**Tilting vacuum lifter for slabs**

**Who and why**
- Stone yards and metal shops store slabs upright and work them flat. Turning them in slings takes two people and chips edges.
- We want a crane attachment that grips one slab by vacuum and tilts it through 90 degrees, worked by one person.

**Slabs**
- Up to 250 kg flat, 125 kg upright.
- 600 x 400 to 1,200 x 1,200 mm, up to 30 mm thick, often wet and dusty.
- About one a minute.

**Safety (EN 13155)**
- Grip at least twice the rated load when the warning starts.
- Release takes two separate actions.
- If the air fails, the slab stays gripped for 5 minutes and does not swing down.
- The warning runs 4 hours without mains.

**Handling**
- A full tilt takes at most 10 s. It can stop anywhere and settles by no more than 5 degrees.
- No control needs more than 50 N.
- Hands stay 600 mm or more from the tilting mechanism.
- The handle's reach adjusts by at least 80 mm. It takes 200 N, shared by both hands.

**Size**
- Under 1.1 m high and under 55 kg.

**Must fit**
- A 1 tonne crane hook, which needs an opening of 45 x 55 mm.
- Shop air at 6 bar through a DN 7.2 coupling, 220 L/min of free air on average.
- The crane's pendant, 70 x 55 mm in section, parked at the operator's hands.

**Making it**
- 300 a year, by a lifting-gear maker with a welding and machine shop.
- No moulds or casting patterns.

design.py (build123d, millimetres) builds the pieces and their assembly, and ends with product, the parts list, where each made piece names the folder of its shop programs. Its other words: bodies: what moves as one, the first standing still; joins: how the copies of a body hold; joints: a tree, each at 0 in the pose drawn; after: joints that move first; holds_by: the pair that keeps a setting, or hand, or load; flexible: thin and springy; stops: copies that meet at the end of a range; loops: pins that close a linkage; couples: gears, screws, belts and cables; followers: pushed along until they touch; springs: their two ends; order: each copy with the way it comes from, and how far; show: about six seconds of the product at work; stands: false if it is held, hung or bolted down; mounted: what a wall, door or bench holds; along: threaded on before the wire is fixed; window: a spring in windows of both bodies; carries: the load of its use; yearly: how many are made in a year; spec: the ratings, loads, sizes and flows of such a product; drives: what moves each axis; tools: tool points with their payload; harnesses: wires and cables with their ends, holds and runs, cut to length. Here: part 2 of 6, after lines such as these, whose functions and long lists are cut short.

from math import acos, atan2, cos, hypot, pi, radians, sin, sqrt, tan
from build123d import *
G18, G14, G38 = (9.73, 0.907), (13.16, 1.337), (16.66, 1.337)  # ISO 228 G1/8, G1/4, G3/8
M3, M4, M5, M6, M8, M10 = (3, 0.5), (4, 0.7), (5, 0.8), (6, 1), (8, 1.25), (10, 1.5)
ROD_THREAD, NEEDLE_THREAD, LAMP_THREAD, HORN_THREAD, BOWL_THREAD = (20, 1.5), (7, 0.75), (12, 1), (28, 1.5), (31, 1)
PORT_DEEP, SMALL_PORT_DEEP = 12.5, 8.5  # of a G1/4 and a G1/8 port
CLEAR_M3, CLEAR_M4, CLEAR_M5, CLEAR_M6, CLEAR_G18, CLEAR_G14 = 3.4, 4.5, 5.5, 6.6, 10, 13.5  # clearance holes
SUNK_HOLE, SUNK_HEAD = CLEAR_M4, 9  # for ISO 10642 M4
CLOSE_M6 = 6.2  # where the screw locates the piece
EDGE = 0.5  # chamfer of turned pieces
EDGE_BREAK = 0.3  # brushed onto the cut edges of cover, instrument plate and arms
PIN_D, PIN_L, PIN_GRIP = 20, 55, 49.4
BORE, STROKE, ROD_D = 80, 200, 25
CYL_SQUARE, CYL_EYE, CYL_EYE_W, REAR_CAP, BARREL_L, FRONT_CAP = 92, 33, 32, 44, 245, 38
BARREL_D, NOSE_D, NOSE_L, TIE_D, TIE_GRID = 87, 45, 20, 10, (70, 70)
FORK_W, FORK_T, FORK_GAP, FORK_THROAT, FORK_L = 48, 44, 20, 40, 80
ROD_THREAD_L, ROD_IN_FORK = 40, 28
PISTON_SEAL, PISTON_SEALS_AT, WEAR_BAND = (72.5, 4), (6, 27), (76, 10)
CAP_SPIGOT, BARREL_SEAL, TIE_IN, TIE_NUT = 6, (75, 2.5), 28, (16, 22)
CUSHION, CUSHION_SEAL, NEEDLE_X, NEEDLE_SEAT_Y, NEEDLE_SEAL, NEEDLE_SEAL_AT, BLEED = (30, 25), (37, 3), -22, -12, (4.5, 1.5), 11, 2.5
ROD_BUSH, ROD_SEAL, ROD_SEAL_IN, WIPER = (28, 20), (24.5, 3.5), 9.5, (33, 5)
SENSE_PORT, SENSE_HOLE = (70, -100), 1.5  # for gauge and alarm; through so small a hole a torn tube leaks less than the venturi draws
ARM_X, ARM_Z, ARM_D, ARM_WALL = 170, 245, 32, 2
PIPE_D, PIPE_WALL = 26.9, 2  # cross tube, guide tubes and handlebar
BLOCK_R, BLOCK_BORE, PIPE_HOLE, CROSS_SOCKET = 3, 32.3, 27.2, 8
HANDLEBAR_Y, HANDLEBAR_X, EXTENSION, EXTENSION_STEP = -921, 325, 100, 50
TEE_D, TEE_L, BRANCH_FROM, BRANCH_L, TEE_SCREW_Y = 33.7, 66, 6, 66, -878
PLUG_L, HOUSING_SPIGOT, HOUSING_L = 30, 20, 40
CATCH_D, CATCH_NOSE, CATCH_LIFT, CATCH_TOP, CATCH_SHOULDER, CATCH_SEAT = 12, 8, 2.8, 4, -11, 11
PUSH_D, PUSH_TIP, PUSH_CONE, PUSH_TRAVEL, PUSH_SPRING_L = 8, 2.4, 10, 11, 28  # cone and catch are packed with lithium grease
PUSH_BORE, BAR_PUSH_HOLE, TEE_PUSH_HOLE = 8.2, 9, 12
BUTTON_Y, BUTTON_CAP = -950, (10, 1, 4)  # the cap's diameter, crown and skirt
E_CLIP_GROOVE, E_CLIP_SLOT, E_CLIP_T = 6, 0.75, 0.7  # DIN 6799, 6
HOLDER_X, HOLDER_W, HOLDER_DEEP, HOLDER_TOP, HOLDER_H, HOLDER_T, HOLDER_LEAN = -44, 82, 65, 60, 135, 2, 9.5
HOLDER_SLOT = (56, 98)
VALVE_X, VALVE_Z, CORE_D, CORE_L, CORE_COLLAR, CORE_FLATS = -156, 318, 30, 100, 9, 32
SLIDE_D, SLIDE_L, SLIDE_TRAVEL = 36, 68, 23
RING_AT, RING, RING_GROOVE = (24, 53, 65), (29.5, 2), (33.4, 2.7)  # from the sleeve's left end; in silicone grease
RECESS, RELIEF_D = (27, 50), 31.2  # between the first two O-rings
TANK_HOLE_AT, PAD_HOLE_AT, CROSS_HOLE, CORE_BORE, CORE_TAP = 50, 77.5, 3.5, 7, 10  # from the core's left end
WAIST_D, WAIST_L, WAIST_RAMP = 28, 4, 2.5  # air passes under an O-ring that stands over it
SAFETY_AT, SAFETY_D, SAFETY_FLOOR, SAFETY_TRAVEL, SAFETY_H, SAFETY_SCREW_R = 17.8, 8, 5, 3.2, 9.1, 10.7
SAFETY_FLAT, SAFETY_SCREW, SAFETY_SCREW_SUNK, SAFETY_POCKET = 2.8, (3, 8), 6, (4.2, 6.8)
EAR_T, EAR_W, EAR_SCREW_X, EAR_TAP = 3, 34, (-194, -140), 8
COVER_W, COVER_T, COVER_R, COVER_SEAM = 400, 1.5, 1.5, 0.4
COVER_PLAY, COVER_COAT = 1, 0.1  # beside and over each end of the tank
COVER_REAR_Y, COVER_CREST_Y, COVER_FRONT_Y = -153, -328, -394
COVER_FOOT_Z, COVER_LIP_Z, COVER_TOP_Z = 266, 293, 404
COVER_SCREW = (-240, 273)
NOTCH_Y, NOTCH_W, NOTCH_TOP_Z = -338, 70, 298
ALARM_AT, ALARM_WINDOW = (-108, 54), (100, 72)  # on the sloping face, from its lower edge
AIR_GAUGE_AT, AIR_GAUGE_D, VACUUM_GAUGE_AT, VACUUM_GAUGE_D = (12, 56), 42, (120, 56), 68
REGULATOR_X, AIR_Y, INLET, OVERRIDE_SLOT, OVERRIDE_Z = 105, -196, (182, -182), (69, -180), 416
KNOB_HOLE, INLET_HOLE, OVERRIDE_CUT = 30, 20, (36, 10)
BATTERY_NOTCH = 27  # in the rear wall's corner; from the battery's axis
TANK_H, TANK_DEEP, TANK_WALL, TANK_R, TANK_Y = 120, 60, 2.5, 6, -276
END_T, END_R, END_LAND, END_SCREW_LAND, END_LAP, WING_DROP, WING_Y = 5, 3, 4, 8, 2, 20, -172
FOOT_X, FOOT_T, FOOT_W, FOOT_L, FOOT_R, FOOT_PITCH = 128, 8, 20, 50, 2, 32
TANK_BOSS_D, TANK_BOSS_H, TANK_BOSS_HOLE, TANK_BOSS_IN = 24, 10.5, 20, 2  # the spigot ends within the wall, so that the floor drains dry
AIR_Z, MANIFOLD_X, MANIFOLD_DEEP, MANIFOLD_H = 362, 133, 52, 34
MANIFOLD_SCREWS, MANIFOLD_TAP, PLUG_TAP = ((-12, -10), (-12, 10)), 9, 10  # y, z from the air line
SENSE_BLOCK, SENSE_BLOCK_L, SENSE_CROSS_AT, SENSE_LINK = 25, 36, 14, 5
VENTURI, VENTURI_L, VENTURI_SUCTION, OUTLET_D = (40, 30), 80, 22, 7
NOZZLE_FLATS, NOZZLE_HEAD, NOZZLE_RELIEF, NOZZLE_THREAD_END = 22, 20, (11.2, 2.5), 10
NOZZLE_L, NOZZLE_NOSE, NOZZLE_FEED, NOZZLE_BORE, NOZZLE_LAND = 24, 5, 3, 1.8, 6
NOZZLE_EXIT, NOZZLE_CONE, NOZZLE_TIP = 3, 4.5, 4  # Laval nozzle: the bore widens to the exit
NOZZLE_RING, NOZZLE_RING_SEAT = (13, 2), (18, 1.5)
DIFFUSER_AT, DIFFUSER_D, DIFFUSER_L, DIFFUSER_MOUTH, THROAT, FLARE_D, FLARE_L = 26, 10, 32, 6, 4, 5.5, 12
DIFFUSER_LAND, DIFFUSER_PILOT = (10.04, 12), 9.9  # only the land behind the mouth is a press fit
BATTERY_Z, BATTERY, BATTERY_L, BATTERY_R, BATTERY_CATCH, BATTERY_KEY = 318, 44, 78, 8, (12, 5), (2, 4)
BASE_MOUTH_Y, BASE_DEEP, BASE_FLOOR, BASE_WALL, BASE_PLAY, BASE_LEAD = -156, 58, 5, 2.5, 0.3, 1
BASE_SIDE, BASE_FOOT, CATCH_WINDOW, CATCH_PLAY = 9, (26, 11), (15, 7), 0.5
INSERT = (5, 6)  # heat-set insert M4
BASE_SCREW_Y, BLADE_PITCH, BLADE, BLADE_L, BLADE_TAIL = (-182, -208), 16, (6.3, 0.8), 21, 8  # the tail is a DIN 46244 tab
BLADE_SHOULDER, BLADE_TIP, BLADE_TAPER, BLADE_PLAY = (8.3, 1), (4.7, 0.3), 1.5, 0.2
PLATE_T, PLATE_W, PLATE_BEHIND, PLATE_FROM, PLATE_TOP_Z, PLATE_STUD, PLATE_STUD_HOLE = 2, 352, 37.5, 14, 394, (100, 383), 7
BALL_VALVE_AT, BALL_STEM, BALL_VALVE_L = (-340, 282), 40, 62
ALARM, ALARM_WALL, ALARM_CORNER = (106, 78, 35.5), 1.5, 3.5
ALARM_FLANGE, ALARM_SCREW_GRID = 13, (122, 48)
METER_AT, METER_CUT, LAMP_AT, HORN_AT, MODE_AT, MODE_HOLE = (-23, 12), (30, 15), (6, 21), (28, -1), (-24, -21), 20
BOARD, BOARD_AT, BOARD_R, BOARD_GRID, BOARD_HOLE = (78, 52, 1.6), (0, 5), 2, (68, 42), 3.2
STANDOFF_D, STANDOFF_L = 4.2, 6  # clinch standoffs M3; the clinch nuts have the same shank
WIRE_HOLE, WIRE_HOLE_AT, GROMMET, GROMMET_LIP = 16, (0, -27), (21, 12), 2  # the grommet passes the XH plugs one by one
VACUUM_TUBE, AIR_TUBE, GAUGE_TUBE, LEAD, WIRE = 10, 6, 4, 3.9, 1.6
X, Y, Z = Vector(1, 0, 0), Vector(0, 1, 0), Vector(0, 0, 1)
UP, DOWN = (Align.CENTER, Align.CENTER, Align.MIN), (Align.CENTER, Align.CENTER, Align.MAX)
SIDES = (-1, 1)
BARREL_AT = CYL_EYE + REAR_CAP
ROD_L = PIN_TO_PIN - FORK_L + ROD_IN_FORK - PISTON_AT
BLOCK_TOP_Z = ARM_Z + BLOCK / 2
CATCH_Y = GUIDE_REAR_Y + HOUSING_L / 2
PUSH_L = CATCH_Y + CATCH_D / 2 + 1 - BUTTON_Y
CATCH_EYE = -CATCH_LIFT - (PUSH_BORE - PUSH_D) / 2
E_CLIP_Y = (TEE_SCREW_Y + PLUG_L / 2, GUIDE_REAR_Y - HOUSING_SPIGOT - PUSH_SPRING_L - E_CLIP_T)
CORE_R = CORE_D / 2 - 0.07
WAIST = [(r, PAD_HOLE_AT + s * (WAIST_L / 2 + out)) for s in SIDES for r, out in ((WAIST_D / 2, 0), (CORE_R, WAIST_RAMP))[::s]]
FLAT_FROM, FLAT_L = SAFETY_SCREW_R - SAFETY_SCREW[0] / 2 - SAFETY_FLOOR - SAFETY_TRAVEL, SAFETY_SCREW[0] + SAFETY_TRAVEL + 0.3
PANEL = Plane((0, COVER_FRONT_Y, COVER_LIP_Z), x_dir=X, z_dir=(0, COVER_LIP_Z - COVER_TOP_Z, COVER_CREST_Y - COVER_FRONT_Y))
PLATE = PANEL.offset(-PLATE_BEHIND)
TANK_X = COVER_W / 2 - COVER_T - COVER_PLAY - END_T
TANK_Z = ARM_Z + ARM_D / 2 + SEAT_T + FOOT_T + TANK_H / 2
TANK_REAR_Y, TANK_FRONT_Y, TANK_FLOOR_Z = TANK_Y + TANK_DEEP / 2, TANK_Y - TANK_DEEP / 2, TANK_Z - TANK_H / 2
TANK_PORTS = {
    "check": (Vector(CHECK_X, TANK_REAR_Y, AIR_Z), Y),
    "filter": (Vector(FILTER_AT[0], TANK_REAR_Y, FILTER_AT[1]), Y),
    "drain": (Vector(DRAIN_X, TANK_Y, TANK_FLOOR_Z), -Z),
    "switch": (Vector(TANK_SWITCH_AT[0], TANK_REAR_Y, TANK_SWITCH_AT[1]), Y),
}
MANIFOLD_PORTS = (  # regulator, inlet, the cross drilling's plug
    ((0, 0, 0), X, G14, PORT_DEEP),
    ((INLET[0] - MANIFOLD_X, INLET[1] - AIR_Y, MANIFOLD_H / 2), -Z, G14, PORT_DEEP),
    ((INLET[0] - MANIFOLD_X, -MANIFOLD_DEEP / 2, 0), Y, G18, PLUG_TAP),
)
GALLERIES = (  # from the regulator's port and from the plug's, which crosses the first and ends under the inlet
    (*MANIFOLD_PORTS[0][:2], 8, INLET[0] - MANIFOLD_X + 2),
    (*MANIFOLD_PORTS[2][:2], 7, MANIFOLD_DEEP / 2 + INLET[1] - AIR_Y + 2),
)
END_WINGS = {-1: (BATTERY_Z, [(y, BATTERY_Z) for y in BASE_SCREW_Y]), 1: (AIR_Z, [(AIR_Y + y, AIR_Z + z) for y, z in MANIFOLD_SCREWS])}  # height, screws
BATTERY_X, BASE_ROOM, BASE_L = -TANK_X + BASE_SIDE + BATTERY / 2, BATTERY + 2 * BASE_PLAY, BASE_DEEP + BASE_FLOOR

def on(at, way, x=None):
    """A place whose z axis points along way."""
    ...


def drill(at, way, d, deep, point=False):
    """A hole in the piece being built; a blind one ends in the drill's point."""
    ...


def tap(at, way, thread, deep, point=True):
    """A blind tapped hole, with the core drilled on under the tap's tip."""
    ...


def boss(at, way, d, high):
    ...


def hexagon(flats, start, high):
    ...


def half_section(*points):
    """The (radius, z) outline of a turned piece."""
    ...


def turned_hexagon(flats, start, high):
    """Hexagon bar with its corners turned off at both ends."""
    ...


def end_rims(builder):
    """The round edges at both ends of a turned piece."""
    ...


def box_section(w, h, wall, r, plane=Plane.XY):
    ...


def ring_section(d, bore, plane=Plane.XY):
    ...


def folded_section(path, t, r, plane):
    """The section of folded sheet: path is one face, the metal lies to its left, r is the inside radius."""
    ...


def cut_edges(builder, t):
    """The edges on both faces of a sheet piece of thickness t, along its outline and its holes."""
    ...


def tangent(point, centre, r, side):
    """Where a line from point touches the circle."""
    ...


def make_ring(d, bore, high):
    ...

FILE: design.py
def make_guide_plug():
    with BuildPart() as plug:
        extrude(ring_section(PIPE_D - 2 * PIPE_WALL - 0.2, PUSH_BORE), PLUG_L / 2, both=True)
        chamfer(end_rims(plug), EDGE)
        drill((0, -PIPE_D, 0), Y, M6[0], 2 * PIPE_D)
    return plug.part


def make_catch():
    """Origin: on the push rod's axis. The rod's cone enters the cross hole and lifts it."""
    r, nose, tip = CATCH_D / 2 - 0.05, CATCH_NOSE / 2, 0.2 - ARM_D / 2
    with BuildPart() as catch:
        revolve(half_section((0, tip), (nose, tip), (nose, CATCH_SHOULDER), (r, CATCH_SHOULDER), (r, CATCH_TOP), (0, CATCH_TOP)), Axis.Z)
        root = catch.edges().filter_by(GeomType.CIRCLE).group_by(Axis.Z)[1].sort_by(SortBy.RADIUS)[0]
        chamfer([*end_rims(catch), root], EDGE)
        drill((0, -CATCH_D, CATCH_EYE), Y, PUSH_BORE, 2 * CATCH_D)
    return catch.part


def make_push_rod():
    """Origin: the end that the thumb presses."""
    r, tip, cone = PUSH_D / 2, PUSH_TIP / 2, CATCH_Y - CATCH_D / 2 - 0.5 - BUTTON_Y
    with BuildPart() as rod:
        revolve(half_section((0, 0), (r - 1, 0), (r, 1), (r, cone - PUSH_CONE), (tip, cone), (tip, PUSH_L), (0, PUSH_L)), Axis.Z)
        for y in E_CLIP_Y:
            extrude(ring_section(PUSH_D, E_CLIP_GROOVE, Plane.XY.offset(y - BUTTON_Y)), E_CLIP_SLOT, mode=Mode.SUBTRACT)
    return rod.part


def make_handlebar():
    """Origin: the middle; y runs along the arms."""
    with BuildPart() as bar:
        extrude(ring_section(PIPE_D, PIPE_D - 2 * PIPE_WALL), HANDLEBAR_X, both=True)
        for s in SIDES:
            drill((0, -TEE_D, s * ARM_X), Y, BAR_PUSH_HOLE, 2 * TEE_D)
    return bar.part


def make_tee_run():
    with BuildPart() as run:
        extrude(ring_section(TEE_D, PIPE_HOLE), TEE_L / 2, both=True)
        chamfer(end_rims(run), EDGE)
        drill((0, -TEE_D, 0), Y, TEE_PUSH_HOLE, 2 * TEE_D)
    return run.part


def make_tee_branch():
    """Origin: on the handlebar's axis."""
    with BuildPart() as branch:
        extrude(ring_section(TEE_D, PIPE_HOLE, Plane.XY.offset(BRANCH_FROM)), BRANCH_L - BRANCH_FROM)
        chamfer(branch.edges().group_by(Axis.Z)[-1], EDGE)
        drill((-TEE_D, 0, 0), X, TEE_D, 2 * TEE_D)  # coped to the run
        drill((0, -TEE_D, TEE_SCREW_Y - HANDLEBAR_Y), Y, CLOSE_M6, 2 * TEE_D)
    return branch.part


def make_holder_back():
    """Back and sides of the pendant holder; origin in its middle, at the handlebar's height."""
    x, y, floor = HOLDER_W / 2, HOLDER_DEEP / 2, HOLDER_TOP - HOLDER_H + HOLDER_T
    with BuildPart() as back:
        extrude(folded_section([(x, HOLDER_T - y), (x, y), (-x, y), (-x, HOLDER_T - y)], HOLDER_T, HOLDER_T, Plane.XY.offset(floor)), HOLDER_TOP - floor, dir=Z)
        fillet(back.edges().filter_by(Axis.X).group_by(Axis.Y)[0].group_by(Axis.Z)[0], HOLDER_T)
    return back.part


def make_holder_front():
    """Slotted front and floor of the pendant holder."""
    y, bottom = HOLDER_DEEP / 2, HOLDER_TOP - HOLDER_H
    with BuildPart() as front:
        extrude(folded_section([(-y, HOLDER_TOP), (-y, bottom), (y, bottom)], HOLDER_T, HOLDER_T, Plane.YZ), HOLDER_W / 2, both=True)
        fillet(front.edges().filter_by(Axis.Z).group_by(Axis.Y)[-1], 2 * HOLDER_T)
        with Locations((0, -y, HOLDER_TOP)):
            Box(HOLDER_SLOT[0], 4 * HOLDER_T, HOLDER_SLOT[1], align=DOWN, mode=Mode.SUBTRACT)
    return front.part


# ---------------------------------------------------------------- Slide valve


def make_valve_bracket():
    """Origin: middle of the underside."""
    x, high = CORE_L / 2 + EAR_T, VALVE_Z - BLOCK_TOP_Z
    with BuildPart() as bracket:
        extrude(folded_section([(-x, high), (-x, 0), (x, 0), (x, high)], EAR_T, 4, Plane.XZ), EAR_W / 2, both=True)
        for s in SIDES:
            boss((s * CORE_L / 2, 0, high), X * s, EAR_W, EAR_T)
        drill((-x, 0, high), X, CLEAR_G14, 2 * x)
        for screw_x in EAR_SCREW_X:
            drill((screw_x - VALVE_X, 0, 0), Z, CLEAR_M5, EAR_T)
    return bracket.part


def make_valve_core():
    """Origin: the tank end. Two blind bores open through cross holes, which the sleeve joins or parts."""
    collar = CORE_L - CORE_COLLAR
    with BuildPart() as core:
        revolve(half_section((0, 0), (WAIST_D / 2, 0), (CORE_R, WAIST_RAMP), *WAIST, (CORE_R, collar), (0, collar)), Axis.Z)
        add(turned_hexagon(CORE_FLATS, collar, CORE_COLLAR))
        for end, way, z in ((0, Z, TANK_HOLE_AT), (CORE_L, -Z, PAD_HOLE_AT)):
            tap((0, 0, end), way, G14, CORE_TAP, point=False)  # G1/4 port
            drill((0, 0, end), way, CORE_BORE, abs(z - end) + CROSS_HOLE, point=True)
            for cross in (X, Y):
                drill(Z * z - cross * CORE_D, cross, CROSS_HOLE, 2 * CORE_D)
        drill((SAFETY_FLOOR, 0, SAFETY_AT), X, SAFETY_D, CORE_D)
        drill((SAFETY_SCREW_R, 0, 0), Z, SAFETY_SCREW[0], SAFETY_AT)
        drill((SAFETY_SCREW_R, 0, 0), Z, CLEAR_M3, SAFETY_SCREW_SUNK, point=True)
    return core.part


def make_valve_sleeve():
    """Only at home, where the safety button locks it, does the middle O-ring stand over the waist and join tank and pad.
    Slid off, that ring shuts the tank before the third one reaches the waist and vents the pad."""
    floor, wide = RING_GROOVE
    with BuildPart() as sleeve:
        extrude(ring_section(SLIDE_D, CORE_D), SLIDE_L)
        chamfer(end_rims(sleeve), EDGE)
        for z in RING_AT:
            drill((0, 0, z - wide / 2), Z, floor, wide)
        drill((0, 0, RECESS[0]), Z, floor, RECESS[1] - RECESS[0])
        drill((0, 0, RING_AT[0]), Z, RELIEF_D, RING_AT[1] - RING_AT[0])
    return sleeve.part


def make_safety_button():
    """Origin: its inner end. The retaining screw ends over the flat, the spring lies in the pocket."""
    with BuildPart() as button:
        Cylinder(SAFETY_D / 2 - 0.05, SAFETY_H, align=UP)
        chamfer(end_rims(button), EDGE / 2)
        with Locations((SAFETY_FLAT, 0, FLAT_FROM)):
            Box(SAFETY_D, SAFETY_D, FLAT_L, align=(Align.MIN, Align.CENTER, Align.MIN), mode=Mode.SUBTRACT)
        drill((0, 0, 0), Z, *SAFETY_POCKET)
    return button.part


# ---------------------------------------------------------------- Control box


def make_tank_shell():
    with BuildPart() as shell:
        extrude(box_section(TANK_DEEP, TANK_H, TANK_WALL, TANK_R, Plane.YZ), TANK_X, both=True)
        for at, way in TANK_PORTS.values():
            drill(at - Vector(0, TANK_Y, TANK_Z), -way, TANK_BOSS_HOLE, TANK_WALL)
    return shell.part


def tank_end(side):
    """Shuts the tank; the cover's top rests on its upper edge. Its x and y are the product's y and z from the tank's middle."""
    wing_z, screws = END_WINGS[side]
    front, rear, top = TANK_FRONT_Y - END_LAND, COVER_SCREW[0] + END_SCREW_LAND, COVER_TOP_Z - COVER_T - COVER_COAT
    ear, wing, low = NOTCH_Y - NOTCH_W / 2 - END_LAP, WING_Y, wing_z - WING_DROP
    with BuildPart() as end:
        with BuildSketch(Plane((-TANK_Y, -TANK_Z, 0))) as outline:
            Polygon((ear, COVER_FOOT_Z), (rear, COVER_FOOT_Z), (rear, low), (wing, low), (wing, top), (front, top), (front, NOTCH_TOP_Z), (ear, NOTCH_TOP_Z), align=None)
            fillet(outline.vertices(), END_R)
            with Locations(COVER_SCREW):
                Circle(M5[0] / 2, mode=Mode.SUBTRACT)
            if side > 0:
                with Locations(BALL_VALVE_AT):
                    Circle(CLEAR_G14 / 2, mode=Mode.SUBTRACT)
        extrude(amount=END_T / 2, both=True)
        with Locations(*[on((y - TANK_Y, z - TANK_Z, side * END_T / 2), Z * side) for y, z in screws]):
            CounterSinkHole(SUNK_HOLE / 2, SUNK_HEAD / 2, counter_sink_angle=90)
    return end.part


def make_left_tank_end():
    return tank_end(-1)


def make_right_tank_end():
    return tank_end(1)


def make_tank_foot():
    with BuildPart() as foot:
        with BuildSketch():
            RectangleRounded(FOOT_W, FOOT_L, FOOT_R)
            with GridLocations(0, FOOT_PITCH, 1, 2):
                Circle(M6[0] / 2, mode=Mode.SUBTRACT)
        extrude(amount=FOOT_T)
    return foot.part


def make_tank_boss():
    with BuildPart() as tank_boss:
        Cylinder(TANK_BOSS_D / 2, TANK_BOSS_H, align=UP)
        Cylinder(TANK_BOSS_HOLE / 2 - 0.05, TANK_BOSS_IN, align=DOWN)
        chamfer(end_rims(tank_boss), EDGE)
        Hole(G14[0] / 2)  # G1/4 port
    return tank_boss.part


def make_sensor_block():
    """Joins the pad's sensing line to vacuum switch and gauge. Origin: on the tank's wall, to which it has no opening."""
    with BuildPart() as block:
        Box(SENSE_BLOCK, SENSE_BLOCK, SENSE_BLOCK_L, align=UP)
        tap((0, 0, SENSE_BLOCK_L), -Z, G14, PORT_DEEP)  # G1/4 port
        drill((0, 0, SENSE_CROSS_AT), Z, SENSE_LINK, SENSE_BLOCK_L)
        drill((-SENSE_BLOCK / 2, 0, SENSE_CROSS_AT), X, G18[0], SENSE_BLOCK)  # two G1/8 ports
    return block.part


def make_manifold():
    """Origin: the mouth of the regulator's port, in the product's directions."""
    long = TANK_X - MANIFOLD_X
    with BuildPart() as manifold:
        Box(long, MANIFOLD_DEEP, MANIFOLD_H, align=(Align.MIN, Align.CENTER, Align.CENTER))
        for port in MANIFOLD_PORTS:
            tap(*port)
        for gallery in GALLERIES:
            drill(*gallery, point=True)
        for y, z in MANIFOLD_SCREWS:
            tap((long, y, z), -X, M4, MANIFOLD_TAP)
    return manifold.part


def make_venturi():
    """Origin: the nozzle's seat; the jet runs along z, the suction port looks to +x. All ports are G1/4."""
    with BuildPart() as venturi:
        Box(*VENTURI, VENTURI_L, align=UP)
        drill((0, 0, 0), Z, *NOZZLE_RING_SEAT)
        tap((0, 0, 0), Z, G14, PORT_DEEP)
        drill((0, 0, 0), Z, DIFFUSER_D, DIFFUSER_AT + DIFFUSER_L)
        Hole(OUTLET_D / 2)
        tap((0, 0, VENTURI_L), -Z, G14, PORT_DEEP)
        tap((VENTURI[0] / 2, 0, VENTURI_SUCTION), -X, G14, PORT_DEEP)
    return venturi.part


def make_diffuser():
    """Origin: the mouth. The jet draws air into the throat, and slows in the flare."""
    land, long, pilot = DIFFUSER_LAND[0] / 2, DIFFUSER_LAND[1], DIFFUSER_PILOT / 2
    with BuildPart() as diffuser:
        revolve(half_section((0, 0), (land, 0), (land, long), (pilot, long + EDGE), (pilot, DIFFUSER_L), (0, DIFFUSER_L)), Axis.Z)  # pressed in against a shoulder
        chamfer(end_rims(diffuser), EDGE)
        revolve(half_section((0, 0), (DIFFUSER_MOUTH / 2, 0), (THROAT / 2, (DIFFUSER_MOUTH - THROAT) / 2), (THROAT / 2, DIFFUSER_L - FLARE_L),
                             (FLARE_D / 2, DIFFUSER_L), (0, DIFFUSER_L)), Axis.Z, mode=Mode.SUBTRACT)
    return diffuser.part


def make_nozzle():
    """Origin: the face that seats on the venturi."""
    root, relief, crest, end, nose = NOZZLE_RELIEF[0] / 2, NOZZLE_RELIEF[1], G14[0] / 2, NOZZLE_THREAD_END, NOZZLE_NOSE / 2
    with BuildPart() as nozzle:
        revolve(half_section((0, 0), (root, 0), (root, relief), (crest, relief), (crest, end - crest + root), (root, end), (nose, end), (nose, NOZZLE_L - 3),
                             (NOZZLE_TIP / 2, NOZZLE_L), (0, NOZZLE_L)), Axis.Z)
        add(turned_hexagon(NOZZLE_FLATS, -NOZZLE_HEAD, NOZZLE_HEAD))
        tap((0, 0, -NOZZLE_HEAD), Z, G14, PORT_DEEP)  # G1/4 port
        drill((0, 0, -NOZZLE_HEAD), Z, NOZZLE_FEED, NOZZLE_HEAD + NOZZLE_L - NOZZLE_LAND, point=True)
        Hole(NOZZLE_BORE / 2)
        with Locations((0, 0, NOZZLE_L)):
            Cone(NOZZLE_BORE / 2, NOZZLE_EXIT / 2, NOZZLE_CONE, align=DOWN, mode=Mode.SUBTRACT)
    return nozzle.part


def rounded_box(w, h, r, deep, edge_r):
    """From z = 0 to its closed end, whose edges are rounded."""
    with BuildPart() as box:
        with BuildSketch():
            RectangleRounded(w, h, r)
        extrude(amount=deep)
        fillet(box.edges().group_by(Axis.Z)[-1 if deep > 0 else 0], edge_r)
    return box.part


def make_battery_base():
    """Origin: middle of the mouth; the battery goes in along -z, the tank's end lies at -x. The keyway lets it in one way round only."""
    outside, keyway = BASE_ROOM + 2 * BASE_WALL, (2 * BATTERY_KEY[0], BATTERY_KEY[1] + 4 * BASE_PLAY)
    feet = [Plane((-BATTERY / 2 - BASE_SIDE, 0, y - BASE_MOUTH_Y), x_dir=Y, z_dir=X) for y in BASE_SCREW_Y]
    with BuildPart() as base:
        add(rounded_box(outside, outside, BATTERY_R + BASE_WALL, -BASE_L, BASE_WALL))
        with BuildSketch(*feet):
            SlotOverall(*BASE_FOOT)
        extrude(amount=BASE_SIDE)
        with BuildSketch():
            with Locations((BASE_ROOM / 2, 0)):
                RectangleRounded(*(size + 2 * BASE_WALL for size in keyway), BATTERY_KEY[0])
        extrude(amount=-BASE_DEEP - BATTERY_KEY[0])
        with BuildSketch():
            RectangleRounded(BASE_ROOM, BASE_ROOM, BATTERY_R)
            with Locations((BASE_ROOM / 2, 0)):
                Rectangle(*keyway)
        extrude(amount=-BASE_DEEP, mode=Mode.SUBTRACT)
        chamfer(base.faces().sort_by(Axis.Z)[-1].inner_wires()[0].edges(), BASE_LEAD)
        with Locations((0, 0, CATCH_PLAY - BATTERY_CATCH[1])):
            Box(CATCH_WINDOW[0], outside, CATCH_WINDOW[1], align=DOWN, mode=Mode.SUBTRACT)  # the battery's barbs snap in here
        for foot in feet:
            drill(foot.origin, X, INSERT[0], INSERT[1] + 1)
        with Locations((0, 0, -BASE_DEEP)), GridLocations(BLADE_PITCH, 0, 2, 1):
            for wide, deep in ((BLADE[0], BASE_FLOOR), BLADE_SHOULDER):
                Box(wide + BLADE_PLAY, BLADE[1] + BLADE_PLAY, deep, align=DOWN, mode=Mode.SUBTRACT)
    return base.part

def make_instrument_plate(brushed=True):
    """Origin and axes: those of the cover's sloping face, set back to the plate's front."""
    flange_y = TANK_FRONT_Y - PLATE_T
    knee = (flange_y - PLATE.origin.Y) / PLATE.y_dir.Y
    top = PLATE.to_local_coords(Vector(0, flange_y, PLATE_TOP_Z))
    with BuildPart() as plate:
        extrude(folded_section([(top.Y, top.Z), (knee, 0), (PLATE_FROM, 0)], PLATE_T, PLATE_T, Plane.YZ), PLATE_W / 2, both=True)
        for s in SIDES:
            drill(PLATE.to_local_coords(Vector(s * PLATE_STUD[0], flange_y, PLATE_STUD[1])), (0, PLATE.y_dir.Y, PLATE.z_dir.Y), PLATE_STUD_HOLE, PLATE_T)
        drill((*AIR_GAUGE_AT, 0), -Z, CLEAR_G18, PLATE_T)
        drill((*VACUUM_GAUGE_AT, 0), -Z, CLEAR_G14, PLATE_T)
        with Locations(ALARM_AT), Locations(WIRE_HOLE_AT):
            Hole(WIRE_HOLE / 2)
        if brushed:
            chamfer(cut_edges(plate, PLATE_T), EDGE_BREAK)
        for middle, pitches in (((0, 0), ALARM_SCREW_GRID), (BOARD_AT, BOARD_GRID)):
            with Locations(ALARM_AT), Locations(middle), GridLocations(*pitches, 2, 2):
                Hole(STANDOFF_D / 2)  # these stay sharp, for the clinch nuts and standoffs
    return plate.part


def make_alarm_housing():
    """One blank: the face, two flanged ends and two plain sides. Origin: middle of the open back."""
    (w, h, deep), t = ALARM, ALARM_WALL
    end, side = [(w / 2 + ALARM_FLANGE, t), (w / 2, t), (w / 2, deep)], [(h / 2, EDGE), (h / 2, deep)]
    with BuildPart() as housing:
        for half, plane, wide in ((end, Plane.XZ, h), (side, Plane.YZ, w)):
            extrude(folded_section([*half, *[(-u, z) for u, z in half[::-1]]], t, t, plane), wide / 2 - ALARM_CORNER, both=True)
        with GridLocations(*ALARM_SCREW_GRID, 2, 2):
            Hole(CLEAR_M3 / 2)
        for at, d in ((LAMP_AT, LAMP_THREAD[0]), (HORN_AT, HORN_THREAD[0]), (MODE_AT, MODE_HOLE)):
            drill((*at, deep), -Z, d + 0.2, t)
        with Locations((*METER_AT, deep)):
            Box(METER_CUT[0] + 0.2, METER_CUT[1] + 0.2, t, align=DOWN, mode=Mode.SUBTRACT)
    return housing.part


def make_alarm_board():
    with BuildPart() as board:
        with BuildSketch():
            RectangleRounded(*BOARD[:2], BOARD_R)
            with GridLocations(*BOARD_GRID, 2, 2):
                Circle(BOARD_HOLE / 2, mode=Mode.SUBTRACT)
        extrude(amount=BOARD[2])
    return board.part


def make_cover(brushed=True):
    """One blank, folded from the top. Origin: middle of the rear wall's lower edge."""
    half, bend = COVER_W / 2, COVER_T + COVER_R
    home = Vector(0, -COVER_REAR_Y, -COVER_FOOT_Z)
    side_view = Plane(home, x_dir=Y, z_dir=X)
    path = [(COVER_REAR_Y, COVER_FOOT_Z), (COVER_REAR_Y, COVER_TOP_Z), (COVER_CREST_Y, COVER_TOP_Z), (COVER_FRONT_Y, COVER_LIP_Z), (COVER_FRONT_Y, COVER_FOOT_Z)]
    fold_rear, fold_front, under = COVER_REAR_Y - bend - 1, COVER_CREST_Y + bend, COVER_TOP_Z - bend - 1
    with BuildPart() as cover:
        extrude(folded_section(path, COVER_T, COVER_R, side_view), half - COVER_T - COVER_SEAM, both=True)
        crest = Vector(0, COVER_CREST_Y, COVER_TOP_Z) - PANEL.y_dir * (bend + 1)
        reliefs = ((Vector(0, COVER_REAR_Y, under), Z, 2 * (COVER_REAR_Y - fold_front)), (crest, PANEL.y_dir, 6 * bend))
        for at, way, long in reliefs:
            with Locations(*[on(home + at + X * s * half, way, X) for s in SIDES]):
                Box(2 * bend + 2, long, 4 * bend, align=UP, mode=Mode.SUBTRACT)
        top = [(half, under), (half, COVER_TOP_Z), (-half, COVER_TOP_Z), (-half, under)]
        extrude(folded_section(top, COVER_T, COVER_R, Plane(home + Y * fold_rear, x_dir=X, z_dir=-Y)), fold_rear - fold_front, dir=-Y)
        with BuildSketch(side_view.offset(-half), side_view.offset(half - COVER_T)):
            Polygon(*path, align=None)
            with Locations((0, under)):
                Rectangle(-2 * COVER_FRONT_Y, 2 * bend, align=(Align.CENTER, Align.MIN), mode=Mode.SUBTRACT)
            with Locations((NOTCH_Y, COVER_FOOT_Z)):
                RectangleRounded(NOTCH_W, 2 * (NOTCH_TOP_Z - COVER_FOOT_Z), 4, mode=Mode.SUBTRACT)
            with Locations((COVER_SCREW[0], COVER_FOOT_Z)):
                SlotCenterToCenter(2 * (COVER_SCREW[1] - COVER_FOOT_Z), CLEAR_M5, rotation=90, mode=Mode.SUBTRACT)
        extrude(amount=COVER_T, dir=X)
        with BuildSketch(Plane(home + PANEL.origin, x_dir=X, z_dir=PANEL.z_dir)):
            with Locations(ALARM_AT):
                RectangleRounded(*ALARM_WINDOW, 3)
            for at, d in ((AIR_GAUGE_AT, AIR_GAUGE_D), (VACUUM_GAUGE_AT, VACUUM_GAUGE_D)):
                with Locations(at):
                    Circle(d / 2 + 1)
        extrude(amount=-COVER_T, mode=Mode.SUBTRACT)
        with BuildSketch(Plane(home + Z * COVER_TOP_Z)):
            with Locations((REGULATOR_X, AIR_Y)):
                Circle(KNOB_HOLE / 2)
            with Locations(INLET):
                Circle(INLET_HOLE / 2)
            with Locations(OVERRIDE_SLOT):
                SlotOverall(*OVERRIDE_CUT, rotation=90)  # over the air saver's manual override
        extrude(amount=-COVER_T, mode=Mode.SUBTRACT)
        with BuildSketch(Plane.XZ):
            with Locations((BATTERY_X + BATTERY_NOTCH, BATTERY_Z - COVER_FOOT_Z + BATTERY_NOTCH)):
                RectangleRounded(half, half, BATTERY_R, align=Align.MAX)  # the cover lifts off with the battery in place
        extrude(amount=COVER_T, mode=Mode.SUBTRACT)
        if brushed:
            chamfer(cut_edges(cover, COVER_T), EDGE_BREAK)
    return cover.part


# ---------------------------------------------------------------- Bought: tilt cylinder (z from the top pin toward the crank)

PORT_IN, CUSHION_BORE = 17, (CUSHION[0] + 2, CUSHION[1] + 5)
BARREL_END = BARREL_AT + BARREL_L
CAPS_AT = ((BARREL_AT, -1), (BARREL_END, 1))  # the barrel's end, the way out
PORTS_AT = [inner + way * PORT_IN for inner, way in CAPS_AT]
PISTON_L, ROD_BUSH_AT, NOSE_END = BARREL_L - 2 * CAP_SPIGOT - STROKE, BARREL_END - CAP_SPIGOT + CUSHION_BORE[1], BARREL_END + FRONT_CAP + NOSE_L
SQUEEZED, GROOVE_WIDTH = 0.85, 1.2  # of a seal's cord
LIP = 0.4  # by which wiper and cushion seals are tighter than the rod


def bore_seal_groove(z, cord, bore=BORE, plane=Plane.XY):
    extrude(ring_section(bore, bore - 2 * SQUEEZED * cord, plane.offset(z)), GROOVE_WIDTH * cord / 2, both=True, mode=Mode.SUBTRACT)


def cylinder_cap(inner, way, long):
    """An end cap with its G3/8 port. Once the piston's spear is in the cushion seal, the last air bleeds past the needle."""
    port, face = inner + way * PORT_IN, inner - way * CAP_SPIGOT
    with BuildPart() as cap:
        with BuildSketch(Plane.XY.offset(inner)):
            RectangleRounded(CYL_SQUARE, CYL_SQUARE, 3)
        extrude(amount=way * long)
        boss((0, 0, face), Z * way, BORE - 0.1, CAP_SPIGOT)
        bore_seal_groove((inner + face) / 2, BARREL_SEAL[1])
        for spot in GridLocations(*TIE_GRID, 2, 2).local_locations:
            drill(spot.position + Z * inner, Z * way, TIE_D, TIE_IN)
        drill((0, -CYL_SQUARE / 2, port), Y, G38[0], PORT_DEEP)
        drill((0, 0, port), -Y, 10, CYL_SQUARE)
        drill((0, 0, face), Z * way, *CUSHION_BORE)
        drill((0, 0, inner), Z * -way, CUSHION_SEAL[0] + 1, CUSHION_SEAL[1] + 1)  # the seal floats, so that incoming air passes behind it
        drill((NEEDLE_X, NEEDLE_SEAT_Y, port), -Y, NEEDLE_THREAD[0], CYL_SQUARE)
        drill((NEEDLE_X, NEEDLE_SEAT_Y - BLEED, face), Z * way, BLEED, CAP_SPIGOT + PORT_IN)
        drill((NEEDLE_X, BLEED, port), -Y, BLEED, CYL_SQUARE)
        drill((0, 0, port), -X, BLEED + 0.5, BLEED - NEEDLE_X)
    return cap.part


def make_cushion_needle():
    """Origin: its seat. The O-ring seals it and keeps its setting."""
    r, long = NEEDLE_THREAD[0] / 2, CYL_SQUARE / 2 + NEEDLE_SEAT_Y - 1
    with BuildPart() as needle:
        revolve(half_section((0, -4), (0.5, -4), (1.5, 4), (1.5, 8), (r, 8), (r, long), (0, long)), Axis.Z)
        bore_seal_groove(NEEDLE_SEAL_AT, NEEDLE_SEAL[1], 2 * r)
        with Locations((0, 0, long)):
            Box(2 * r, 1, 4, mode=Mode.SUBTRACT)
    return needle.part


def make_rear_cap():
    feet = [(s * CYL_EYE_W, CYL_EYE) for s in SIDES]
    with BuildPart() as cap:
        add(cylinder_cap(*CAPS_AT[0], REAR_CAP))
        with BuildSketch(Plane.YZ):
            Polygon(feet[1], feet[0], tangent(feet[0], (0, 0), 21, 1), tangent(feet[1], (0, 0), 21, -1), align=None)
            Circle(21)
            Circle(PIN_D / 2, mode=Mode.SUBTRACT)
        extrude(amount=CYL_EYE_W / 2, both=True)
    return cap.part


def make_front_cap():
    cord = ROD_SEAL[1]
    with BuildPart() as cap:
        add(cylinder_cap(*CAPS_AT[1], FRONT_CAP))
        boss((0, 0, NOSE_END), -Z, NOSE_D, NOSE_L)
        drill((0, 0, NOSE_END), -Z, ROD_D + 0.5, NOSE_L + FRONT_CAP)
        drill((0, 0, ROD_BUSH_AT), Z, *ROD_BUSH)
        with Locations((0, 0, NOSE_END - ROD_SEAL_IN)):
            Cylinder(ROD_D / 2 + SQUEEZED * cord, GROOVE_WIDTH * cord, mode=Mode.SUBTRACT)
        drill((0, 0, NOSE_END), -Z, *WIPER)
        for spot in GridLocations(*TIE_GRID, 2, 2).local_locations:
            drill(spot.position + Z * (BARREL_END + FRONT_CAP), -Z, TIE_NUT[0] + 0.5, TIE_NUT[1])
    return cap.part


def make_barrel():
    return make_ring(BARREL_D, BORE, BARREL_L)


def make_tie_rod():
    with BuildPart() as rod:
        Cylinder(TIE_D / 2, BARREL_L + 2 * TIE_IN)
    return rod.part


def make_tie_nut():
    """A sleeve nut with a hexagon socket; origin in the cap's face."""
    with BuildPart() as nut:
        extrude(ring_section(TIE_NUT[0], TIE_D), -TIE_NUT[1])
        with BuildSketch():
            RegularPolygon(6, 6, major_radius=False)
        extrude(amount=-5, mode=Mode.SUBTRACT)
    return nut.part


def make_piston_rod():
    shoulder = ROD_L - ROD_THREAD_L
    with BuildPart() as rod:
        Cylinder(BORE / 2 - 0.25, PISTON_L, align=UP)
        for z in PISTON_SEALS_AT:
            bore_seal_groove(z, PISTON_SEAL[1])
        extrude(ring_section(BORE, WEAR_BAND[0], Plane.XY.offset(PISTON_L / 2)), WEAR_BAND[1] / 2, both=True, mode=Mode.SUBTRACT)
        boss((0, 0, -CUSHION[1]), Z, CUSHION[0], PISTON_L + 2 * CUSHION[1])
        Cylinder(ROD_D / 2, shoulder, align=UP)
        Cylinder(ROD_THREAD[0] / 2, ROD_L, align=UP)
        with Locations(*[(s * 16, 0, shoulder) for s in SIDES]):
            Box(10, ROD_D, 10, align=DOWN, mode=Mode.SUBTRACT)  # spanner flats
    return rod.part


def make_rod_fork():
    """Origin: the pin; z toward the cylinder."""
    with BuildPart() as fork:
        with BuildSketch(Plane.YZ):
            Circle(FORK_T / 2)
            Rectangle(FORK_T, FORK_THROAT + 14, align=(Align.CENTER, Align.MIN))
            with Locations((0, -4)):
                Circle(FORK_T / 2)
                Rectangle(FORK_T, 8, align=(Align.CENTER, Align.MIN))
            Circle(PIN_D / 2, mode=Mode.SUBTRACT)
        extrude(amount=FORK_W / 2, both=True)
        boss((0, 0, FORK_THROAT), Z, 34, FORK_L - FORK_THROAT)
        Box(FORK_GAP, 2 * FORK_T, 2 * FORK_THROAT, mode=Mode.SUBTRACT)
        drill((0, 0, FORK_THROAT), Z, ROD_THREAD[0], FORK_L)
    return fork.part


# ---------------------------------------------------------------- Bought: fittings (origin on the seat, thread toward -z)

# All pipe threads but the drain plug's are made up with anaerobic sealant
# thread, its length, hexagon, tube, body, height of the tube's axis, reach
ELBOWS = {
    "Long elbow": (G18, 6, 13, 6, 12.8, 28, 21),
    "Port elbow": (G18, 6, 13, 6, 12.8, 14, 21),
    "Air gauge tap": (G18, 6, 13, 4, 10.5, 13, 18.5),
    "Sense elbow": (G18, 6, 13, 4, 10.5, 13, 18.5),
    "Filter elbow": (G14, 7, 16, 10, 18, 16.5, 27),
    "Valve elbow": (G14, 10, 20, 10, 19, 29, 29),
}
ELBOW_STOP, CONNECTOR_SOCKET, COLLET_AT = 5, 21, 1  # a tube's end from an elbow's axis; its depth in the bulkhead connector; the collet behind each mouth
SENSE_FITTING_H, SENSE_FITTING_D, SENSE_FITTING_HEX, SENSE_COLLAR, SENSE_SOCKET = 16.7, 9.8, (13, 5), 2.2, 15
BANJO_D, BANJO_H, BANJO_HEAD, BANJO_BORE, BANJO_REACH, BANJO_SOCKET = 18, 18, (17, 5), 7, 25, 16  # low enough for a U of 6 tube between air saver and nozzle
BANJO_MOUTH, BANJO_LEAN = (BANJO_REACH, 0, BANJO_H / 2), 52
GAUGE_ELBOW_H, GAUGE_ELBOW_REACH, CONNECTOR_L, TAIL_HEX, TAIL_L, NIPPLE_HEX, NIPPLE_END = 19, 18.5, 34, 6, 24, 8, 7
HOSE_D, EXHAUST_BODY, EXHAUST_CAP = 18, (11, 11), (12, 5)
DRAIN_SEAT, CHECK_SEAT, CHECK_ROOM, CHECK_SCREEN, POPPET, POPPET_LIFT, VALVE_LIFT = 4, 3, (13, 14), (9, 1), (10, 3), 2.5, 1.5
FILTER_H, BOWL, BOWL_IN, ELEMENT, ELEMENT_IN = 24, (32, 40), 4, (17, 12, 30), 7
BOWL_DRAIN, SCREW_PLUG = (10, 8), (8, 14, 3, 5)  # DIN 908: thread's length, collar, its height, key
DRAIN_PLUG = (12, 19, 5, 6)  # the same sizes; a captive ring under its collar seals it each time it is shut
THROTTLE_D, THROTTLE_H, THROTTLE_MOUTH, THROTTLE_TAP, THROTTLE_NUT = 22, 34, (26, 0, 17), 10, (10, 3)  # in the cylinder's ports
THROTTLE_INLET, THROTTLE_SEAT, THROTTLE_OUTLET = (9, 6), (3, 10), 5  # bores, and the heights at which they end
THROTTLE_CONE, THROTTLE_STEM = ((0.9, 4), (1.6, 14)), (20, 42)  # set as drawn, it leaves 1.6 mm2 for a tilt in five seconds
THROTTLE_SEAL_AT, THROTTLE_THREAD_AT = 23.5, 27
PILOT_D, PILOT_H, PILOT_REACH, PILOT_SOCKET = 22, 56, 24, 14  # a pilot check in each throttle
PILOT_PORTS = {"line": (13, AIR_TUBE), "branch": (24.5, GAUGE_TUBE), "pilot": (50.5, GAUGE_TUBE)}  # height, tube
PILOT_ORIFICE, PILOT_SEAT, PILOT_SEAT_AT, PILOT_POPPET, PILOT_SPRING, PILOT_STEM = 2.5, 6, 7, (8, 3), (7.5, 6.5, 9), 3
PILOT_ROOM, PILOT_ROOM_AT, PILOT_PISTON, PILOT_RING, PILOT_STOP, PILOT_TRAVEL = (16, 24), 29, 5, (12.5, 2), 8, 2
RETURN_SPRING = (13, 10.2, 13.5)  # wire 1.4, 3.5 active coils, 18.5 free: its 31 N lift the piston once the pilot is under 1.6 bar
PILOT_FLOOR, PILOT_PISTON_AT = PILOT_SEAT_AT - PILOT_POPPET[1] - PILOT_SPRING[2], PILOT_ROOM_AT + RETURN_SPRING[2]
PILOT_RING_AT = PILOT_PISTON_AT + PILOT_PISTON / 2
REGULATOR, REGULATOR_H, SAVER_L, FILTER_L, SWITCH_L = 40, 32, 34, 40, 46
KNOB_D, KNOB_TOP, KNOB_L = 27, 87, 48
BONNET_H, REGULATOR_SEAT, CONTROL_AT, CONTROL_PISTON, CONTROL_RING, SETTING_SPRING = 70, -3, 10, (26, 8), (21.5, 2.5), (18, 12, 34)
SETTING_AT = [CONTROL_AT + CONTROL_PISTON[1] + z for z in (0, SETTING_SPRING[2])]
REGULATOR_TAPS = [(Vector(0, s * REGULATOR / 2, -REGULATOR_SEAT), Y * s) for s in SIDES]  # G1/8 outlets for gauge and tilt valve
SAVER_H, SAVER_SEAT, SAVER_BORE, YOKE, YOKE_T, CORE_TUBE, PLUNGER, PLUNGER_AT, PLUNGER_SPRING = 24, -5, 3, (28, 24, 32), 2, 12, (10, 18), -24, (6, 5, 10)
COIL_OUTLET, SWITCH_OUTLET = (9, 0, -20), (0, 19, SWITCH_L - 10)  # the tips of their cable sleeves
COCK_D, COCK_Y, COCK_LEVER = 6, 8, (5, 23)
COCK_FOOT, COCK_GLAND, COCK_COLLAR, COCK_COLLAR_AT = 5, (12, 22), (8, 2), 18
COCK_SEAL, COCK_SEAL_AT, BYPASS_D, BYPASS_Z = (3.5, 1.5), 14, 3, 8.5
BALL_D, BALL_BORE, BALL_SEAT, STEM_D, STEM_SEAL, STEM_SEAL_AT = 14, 8, (11, 7.5), 8, (5.5, 1.5), 9.5
SWITCH_W, SWITCH_HEX, SWITCH_WALL, SWITCH_BORE, SENSOR = 30, 8, 2, 4, (10, 10, 5)
TRIMMER, TRIMMER_PITCH, TRIMMER_SHAFT = (7, 7, 5), 14, 5
SWITCH_BOARD_AT = SWITCH_HEX + SWITCH_WALL + SENSOR[2]
GAUGE_NECK, GAUGE_DEEP, DIAL_SWEEP = 8, 27.5, 270
GAUGE_WALL, GAUGE_BORE, DIAL_SUNK, DIAL_T = 1, 2, 3, 0.5

# Gauge movement; heights are from the gauge's seat, angles from its +x
BOURDON, BOURDON_WALL, BOURDON_INSET, BOURDON_Z = (3, 8), 0.3, 6, 19.5
BOURDON_ROOT, BOURDON_ARC, BOURDON_TIP_L = -90, 240, 3
GAUGE_MODULE, PINION_TEETH, SECTOR_TEETH, SECTOR_SPAN = 0.2, 12, 96, 45
SECTOR_ANGLE, SECTOR_TAIL, SECTOR_Z, SECTOR_T = -45, 3.5, 25, 1
MOVEMENT_W, MOVEMENT_Z, MOVEMENT_T, PILLAR_D, PILLARS_AT = 5, (14, 29), 1, 2, (-6, 16.5)
LINK_W, LINK_T, LINK_Z, LINK_PIN = 2, 0.6, 24, 1
ARBOR_D, ARBOR_SHOULDER, PIVOT_PLAY = 1.2, 1.8, 0.05
SECTOR_AT = (X * (GAUGE_MODULE * (PINION_TEETH + SECTOR_TEETH) / 2)).rotate(Axis.Z, SECTOR_ANGLE)
SECTOR_SWING = DIAL_SWEEP * PINION_TEETH / SECTOR_TEETH
DIAL_Z = GAUGE_NECK + GAUGE_DEEP - DIAL_SUNK


def elbow_head(tube, body, high, reach, start):
    """The swivelling part of a push-in elbow; the tube goes in from +x."""
    with BuildPart() as knee:
        boss((0, 0, start), Z, body - 2, high - start + body / 2 - 1)
        fillet(knee.edges().group_by(Axis.Z)[-1], body / 3)
    add(knee.part)
    boss((0, 0, high), X, body - 3.5, 8)
    boss((body / 2, 0, high), X, body, reach - 2.5 - body / 2)
    boss((0, 0, high), X, tube + 3, reach)
    drill((reach, 0, high), -X, tube, reach - ELBOW_STOP)
    drill((0, 0, high), X, 0.6 * tube, reach)
    drill((0, 0, high + 0.4 * tube), -Z, 0.7 * tube, 2 * high + 12)


def make_elbow(name):
    thread, long, flats, tube, body, high, reach = ELBOWS[name]
    with BuildPart() as elbow:
        hexagon(flats, 0, 5.5)
        Cylinder(thread[0] / 2, long, align=DOWN)
        elbow_head(tube, body, high, reach, 5.5)
    return elbow.part


def make_exhaust_silencer():
    """It does not throttle: with the lever in the middle, both lines empty at once through its slots."""
    d, high = EXHAUST_BODY
    with BuildPart() as silencer:
        boss((0, 0, high), Z, *EXHAUST_CAP)
        chamfer(end_rims(silencer), 2 * EDGE)
        hexagon(13, 0, 4)
        Cylinder(G18[0] / 2, 6, align=DOWN)
        Cylinder(d / 2, high, align=UP)
        drill((0, 0, high), -Z, 6, 2 * high)
        with Locations((0, 0, 7.5)), PolarLocations(4, 6):
            Box(4, 1, 5, mode=Mode.SUBTRACT)
    return silencer.part


def make_throttle():
    """Meters the air both ways between cylinder and pilot check, so that no back pressure stands in the lines."""
    reach, _, high = THROTTLE_MOUTH
    with BuildPart() as throttle:
        hexagon(THROTTLE_D, 0, 5.5)
        Cylinder(G38[0] / 2, 8, align=DOWN)
        Cylinder(THROTTLE_D / 2 - EDGE, THROTTLE_H, align=UP)
        boss((0, 0, high), X, 3 * THROTTLE_OUTLET, reach)
        boss(THROTTLE_MOUTH, -X, THROTTLE_D, THROTTLE_TAP + 3)
        drill(THROTTLE_MOUTH, -X, G38[0], THROTTLE_TAP)  # G3/8 port
        drill(THROTTLE_MOUTH, -X, THROTTLE_OUTLET, reach)
        Hole(THROTTLE_SEAT[0] / 2)
        drill((0, 0, THROTTLE_INLET[1]), -Z, THROTTLE_INLET[0], THROTTLE_H)
        drill((0, 0, THROTTLE_SEAT[1]), Z, NEEDLE_THREAD[0], THROTTLE_H)
    return throttle.part


def make_throttle_needle():
    (tip, root), (shoulder, top), r = THROTTLE_CONE, THROTTLE_STEM, NEEDLE_THREAD[0] / 2
    with BuildPart() as needle:
        revolve(half_section((0, tip[1]), tip, root, (root[0], shoulder), (r, shoulder), (r, top), (0, top)), Axis.Z)
        bore_seal_groove(THROTTLE_SEAL_AT, NEEDLE_SEAL[1], 2 * r)
        with Locations((0, 0, top)):
            Box(2 * r, 1, 4, mode=Mode.SUBTRACT)
    return needle.part


def make_gauge_elbow(thread):
    with BuildPart() as elbow:
        hexagon(17, 0, 12)
        elbow_head(4, 10.5, GAUGE_ELBOW_H, GAUGE_ELBOW_REACH, 12)
        drill((0, 0, 0), Z, thread[0], 10)
    return elbow.part


def make_sense_fitting():
    with BuildPart() as fitting:
        hexagon(SENSE_FITTING_HEX[0], 0, SENSE_FITTING_HEX[1])
        Cylinder(G18[0] / 2, 6, align=DOWN)
        Cylinder(SENSE_FITTING_D / 2, SENSE_FITTING_H - SENSE_COLLAR, align=UP)
        Cylinder(GAUGE_TUBE / 2 + 2, SENSE_FITTING_H, align=UP)
        drill((0, 0, SENSE_FITTING_H), -Z, GAUGE_TUBE, SENSE_SOCKET)
        Hole(SENSE_HOLE / 2)
    return fitting.part


def make_banjo_elbow():
    """A ring that swivels on a hollow bolt; the tube goes in from +x."""
    with BuildPart() as banjo:
        hexagon(BANJO_HEAD[0], BANJO_H, BANJO_HEAD[1])
        Cylinder(BANJO_D / 2, BANJO_H, align=UP)
        Cylinder(G14[0] / 2, NIPPLE_END, align=DOWN)
        boss((0, 0, BANJO_H / 2), X, AIR_TUBE + 6, BANJO_REACH - 2.5)
        boss((0, 0, BANJO_H / 2), X, AIR_TUBE + 3, BANJO_REACH)
        drill(BANJO_MOUTH, -X, AIR_TUBE, BANJO_SOCKET)
        drill(BANJO_MOUTH, -X, AIR_TUBE - 1, BANJO_REACH)
        drill((0, 0, -NIPPLE_END), Z, BANJO_BORE, NIPPLE_END + BANJO_H - BANJO_HEAD[1])
    return banjo.part


def make_screw_plug(size=SCREW_PLUG, thread=G18):
    long, collar, high, key = size
    with BuildPart() as plug:
        Cylinder(thread[0] / 2, long, align=DOWN)
        Cylinder(collar / 2, high, align=UP)
        with BuildSketch(Plane.XY.offset(high)):
            RegularPolygon(key / 2, 6, major_radius=False)
        extrude(amount=-key, mode=Mode.SUBTRACT)
    return plug.part


def make_strainer(d, high):
    """Keeps grit out of the valves and the sensing hole."""
    meshes = min(5, d // 3)
    with BuildPart() as strainer:
        Cylinder(d / 2 + 0.05, high, align=UP)  # pressed in
        drill((0, 0, 0), Z, d - 2 * high, high - EDGE)
        with GridLocations(2, 2, meshes, meshes):
            Box(1.5, 1.5, high, align=UP, mode=Mode.SUBTRACT)
    return strainer.part


def make_pilot_check():
    """Lets air into the cylinder, but out only while the other port's line is under pressure and pushes the piston down."""
    with BuildPart() as valve:
        hexagon(PILOT_D, 0, 5.5)
        Cylinder(G38[0] / 2, 8, align=DOWN)
        Cylinder(PILOT_D / 2 - EDGE, PILOT_H, align=UP)
        for z, tube in PILOT_PORTS.values():
            boss((0, 0, z), X, tube + 5.5, PILOT_REACH - 2.5)
            boss((0, 0, z), X, tube + 3, PILOT_REACH)
            drill((PILOT_REACH, 0, z), -X, tube, PILOT_SOCKET)
            drill((0, 0, z), X, 0.6 * tube, PILOT_REACH)
        Hole(PILOT_ORIFICE / 2)
        drill((0, 0, PILOT_FLOOR), Z, PILOT_POPPET[0] + 3, PILOT_SEAT_AT - PILOT_FLOOR)
        drill((0, 0, 0), Z, PILOT_SEAT, PILOT_ROOM_AT - 2)
        drill((0, 0, 0), Z, PILOT_STEM, PILOT_H)
        extrude(ring_section(PILOT_ROOM[0], PILOT_STOP, Plane.XY.offset(PILOT_ROOM_AT)), PILOT_ROOM[1], mode=Mode.SUBTRACT)
        drill((0, 0, PILOT_ROOM_AT + PILOT_ROOM[1]), -Z, PILOT_ROOM[0], PILOT_ROOM[1] - RETURN_SPRING[2] + PILOT_TRAVEL)
        drill((-PILOT_D / 2, 0, PILOT_ROOM_AT + VALVE_LIFT), X, 1, (PILOT_D - RETURN_SPRING[0]) / 2)  # breather
    return valve.part


def make_pilot_poppet():
    """Its stem ends short of the piston at rest, so that nothing holds it off its seat."""
    with BuildPart() as poppet:
        boss((0, 0, PILOT_SEAT_AT), -Z, *PILOT_POPPET)
        boss((0, 0, PILOT_SEAT_AT), Z, PILOT_STEM - 0.03, PILOT_PISTON_AT - PILOT_TRAVEL + VALVE_LIFT - PILOT_SEAT_AT)
    return poppet.part


def make_pilot_piston():
    """For service, a pin pressed on its sunk end vents the cylinder."""
    with BuildPart() as piston:
        for d, top in ((PILOT_ROOM[0] - 0.1, PILOT_PISTON_AT + PILOT_PISTON), (2 * PILOT_STEM, PILOT_ROOM_AT + PILOT_ROOM[1]), (PILOT_STEM - 0.03, PILOT_H - EDGE)):
            boss((0, 0, PILOT_PISTON_AT), Z, d, top - PILOT_PISTON_AT)
        bore_seal_groove(PILOT_RING_AT, PILOT_RING[1], PILOT_ROOM[0])
    return piston.part


def make_bulkhead_connector():
    with BuildPart() as connector:
        hexagon(17, 0, 12)
        Cylinder(8.4, CONNECTOR_L - 3, align=UP)
        Cylinder(7, CONNECTOR_L, align=UP)
        drill((0, 0, 0), Z, G14[0], 10)
        drill((0, 0, CONNECTOR_L), -Z, VACUUM_TUBE, CONNECTOR_SOCKET)
        Hole(3.75)
    return connector.part


def make_hose_tail():
    with BuildPart() as tail:
        hexagon(19, 0, TAIL_HEX)
        Cylinder(G14[0] / 2, 8, align=DOWN)
        Cylinder(5.6, TAIL_HEX + TAIL_L, align=UP)
        with Locations(*[(0, 0, TAIL_HEX + TAIL_L - 6 * k) for k in range(3)]):
            Cone(6.6, 5.8, 6, align=DOWN)
        Hole(4)
    return tail.part


def make_hose_clamp():
    with BuildPart() as clamp:
        Cylinder(HOSE_D / 2 + 0.7, 7)
        with Locations((HOSE_D / 2, 0, 0)):
            Box(6, 6, 7)  # the pinched ear
        Hole(HOSE_D / 2)
    return clamp.part


def make_nipple(long=NIPPLE_HEX, flats=17):
    with BuildPart() as nipple:
        hexagon(flats, 0, long)
        boss((0, 0, -NIPPLE_END), Z, G14[0], long + 2 * NIPPLE_END)
        Hole(3.5)
    return nipple.part
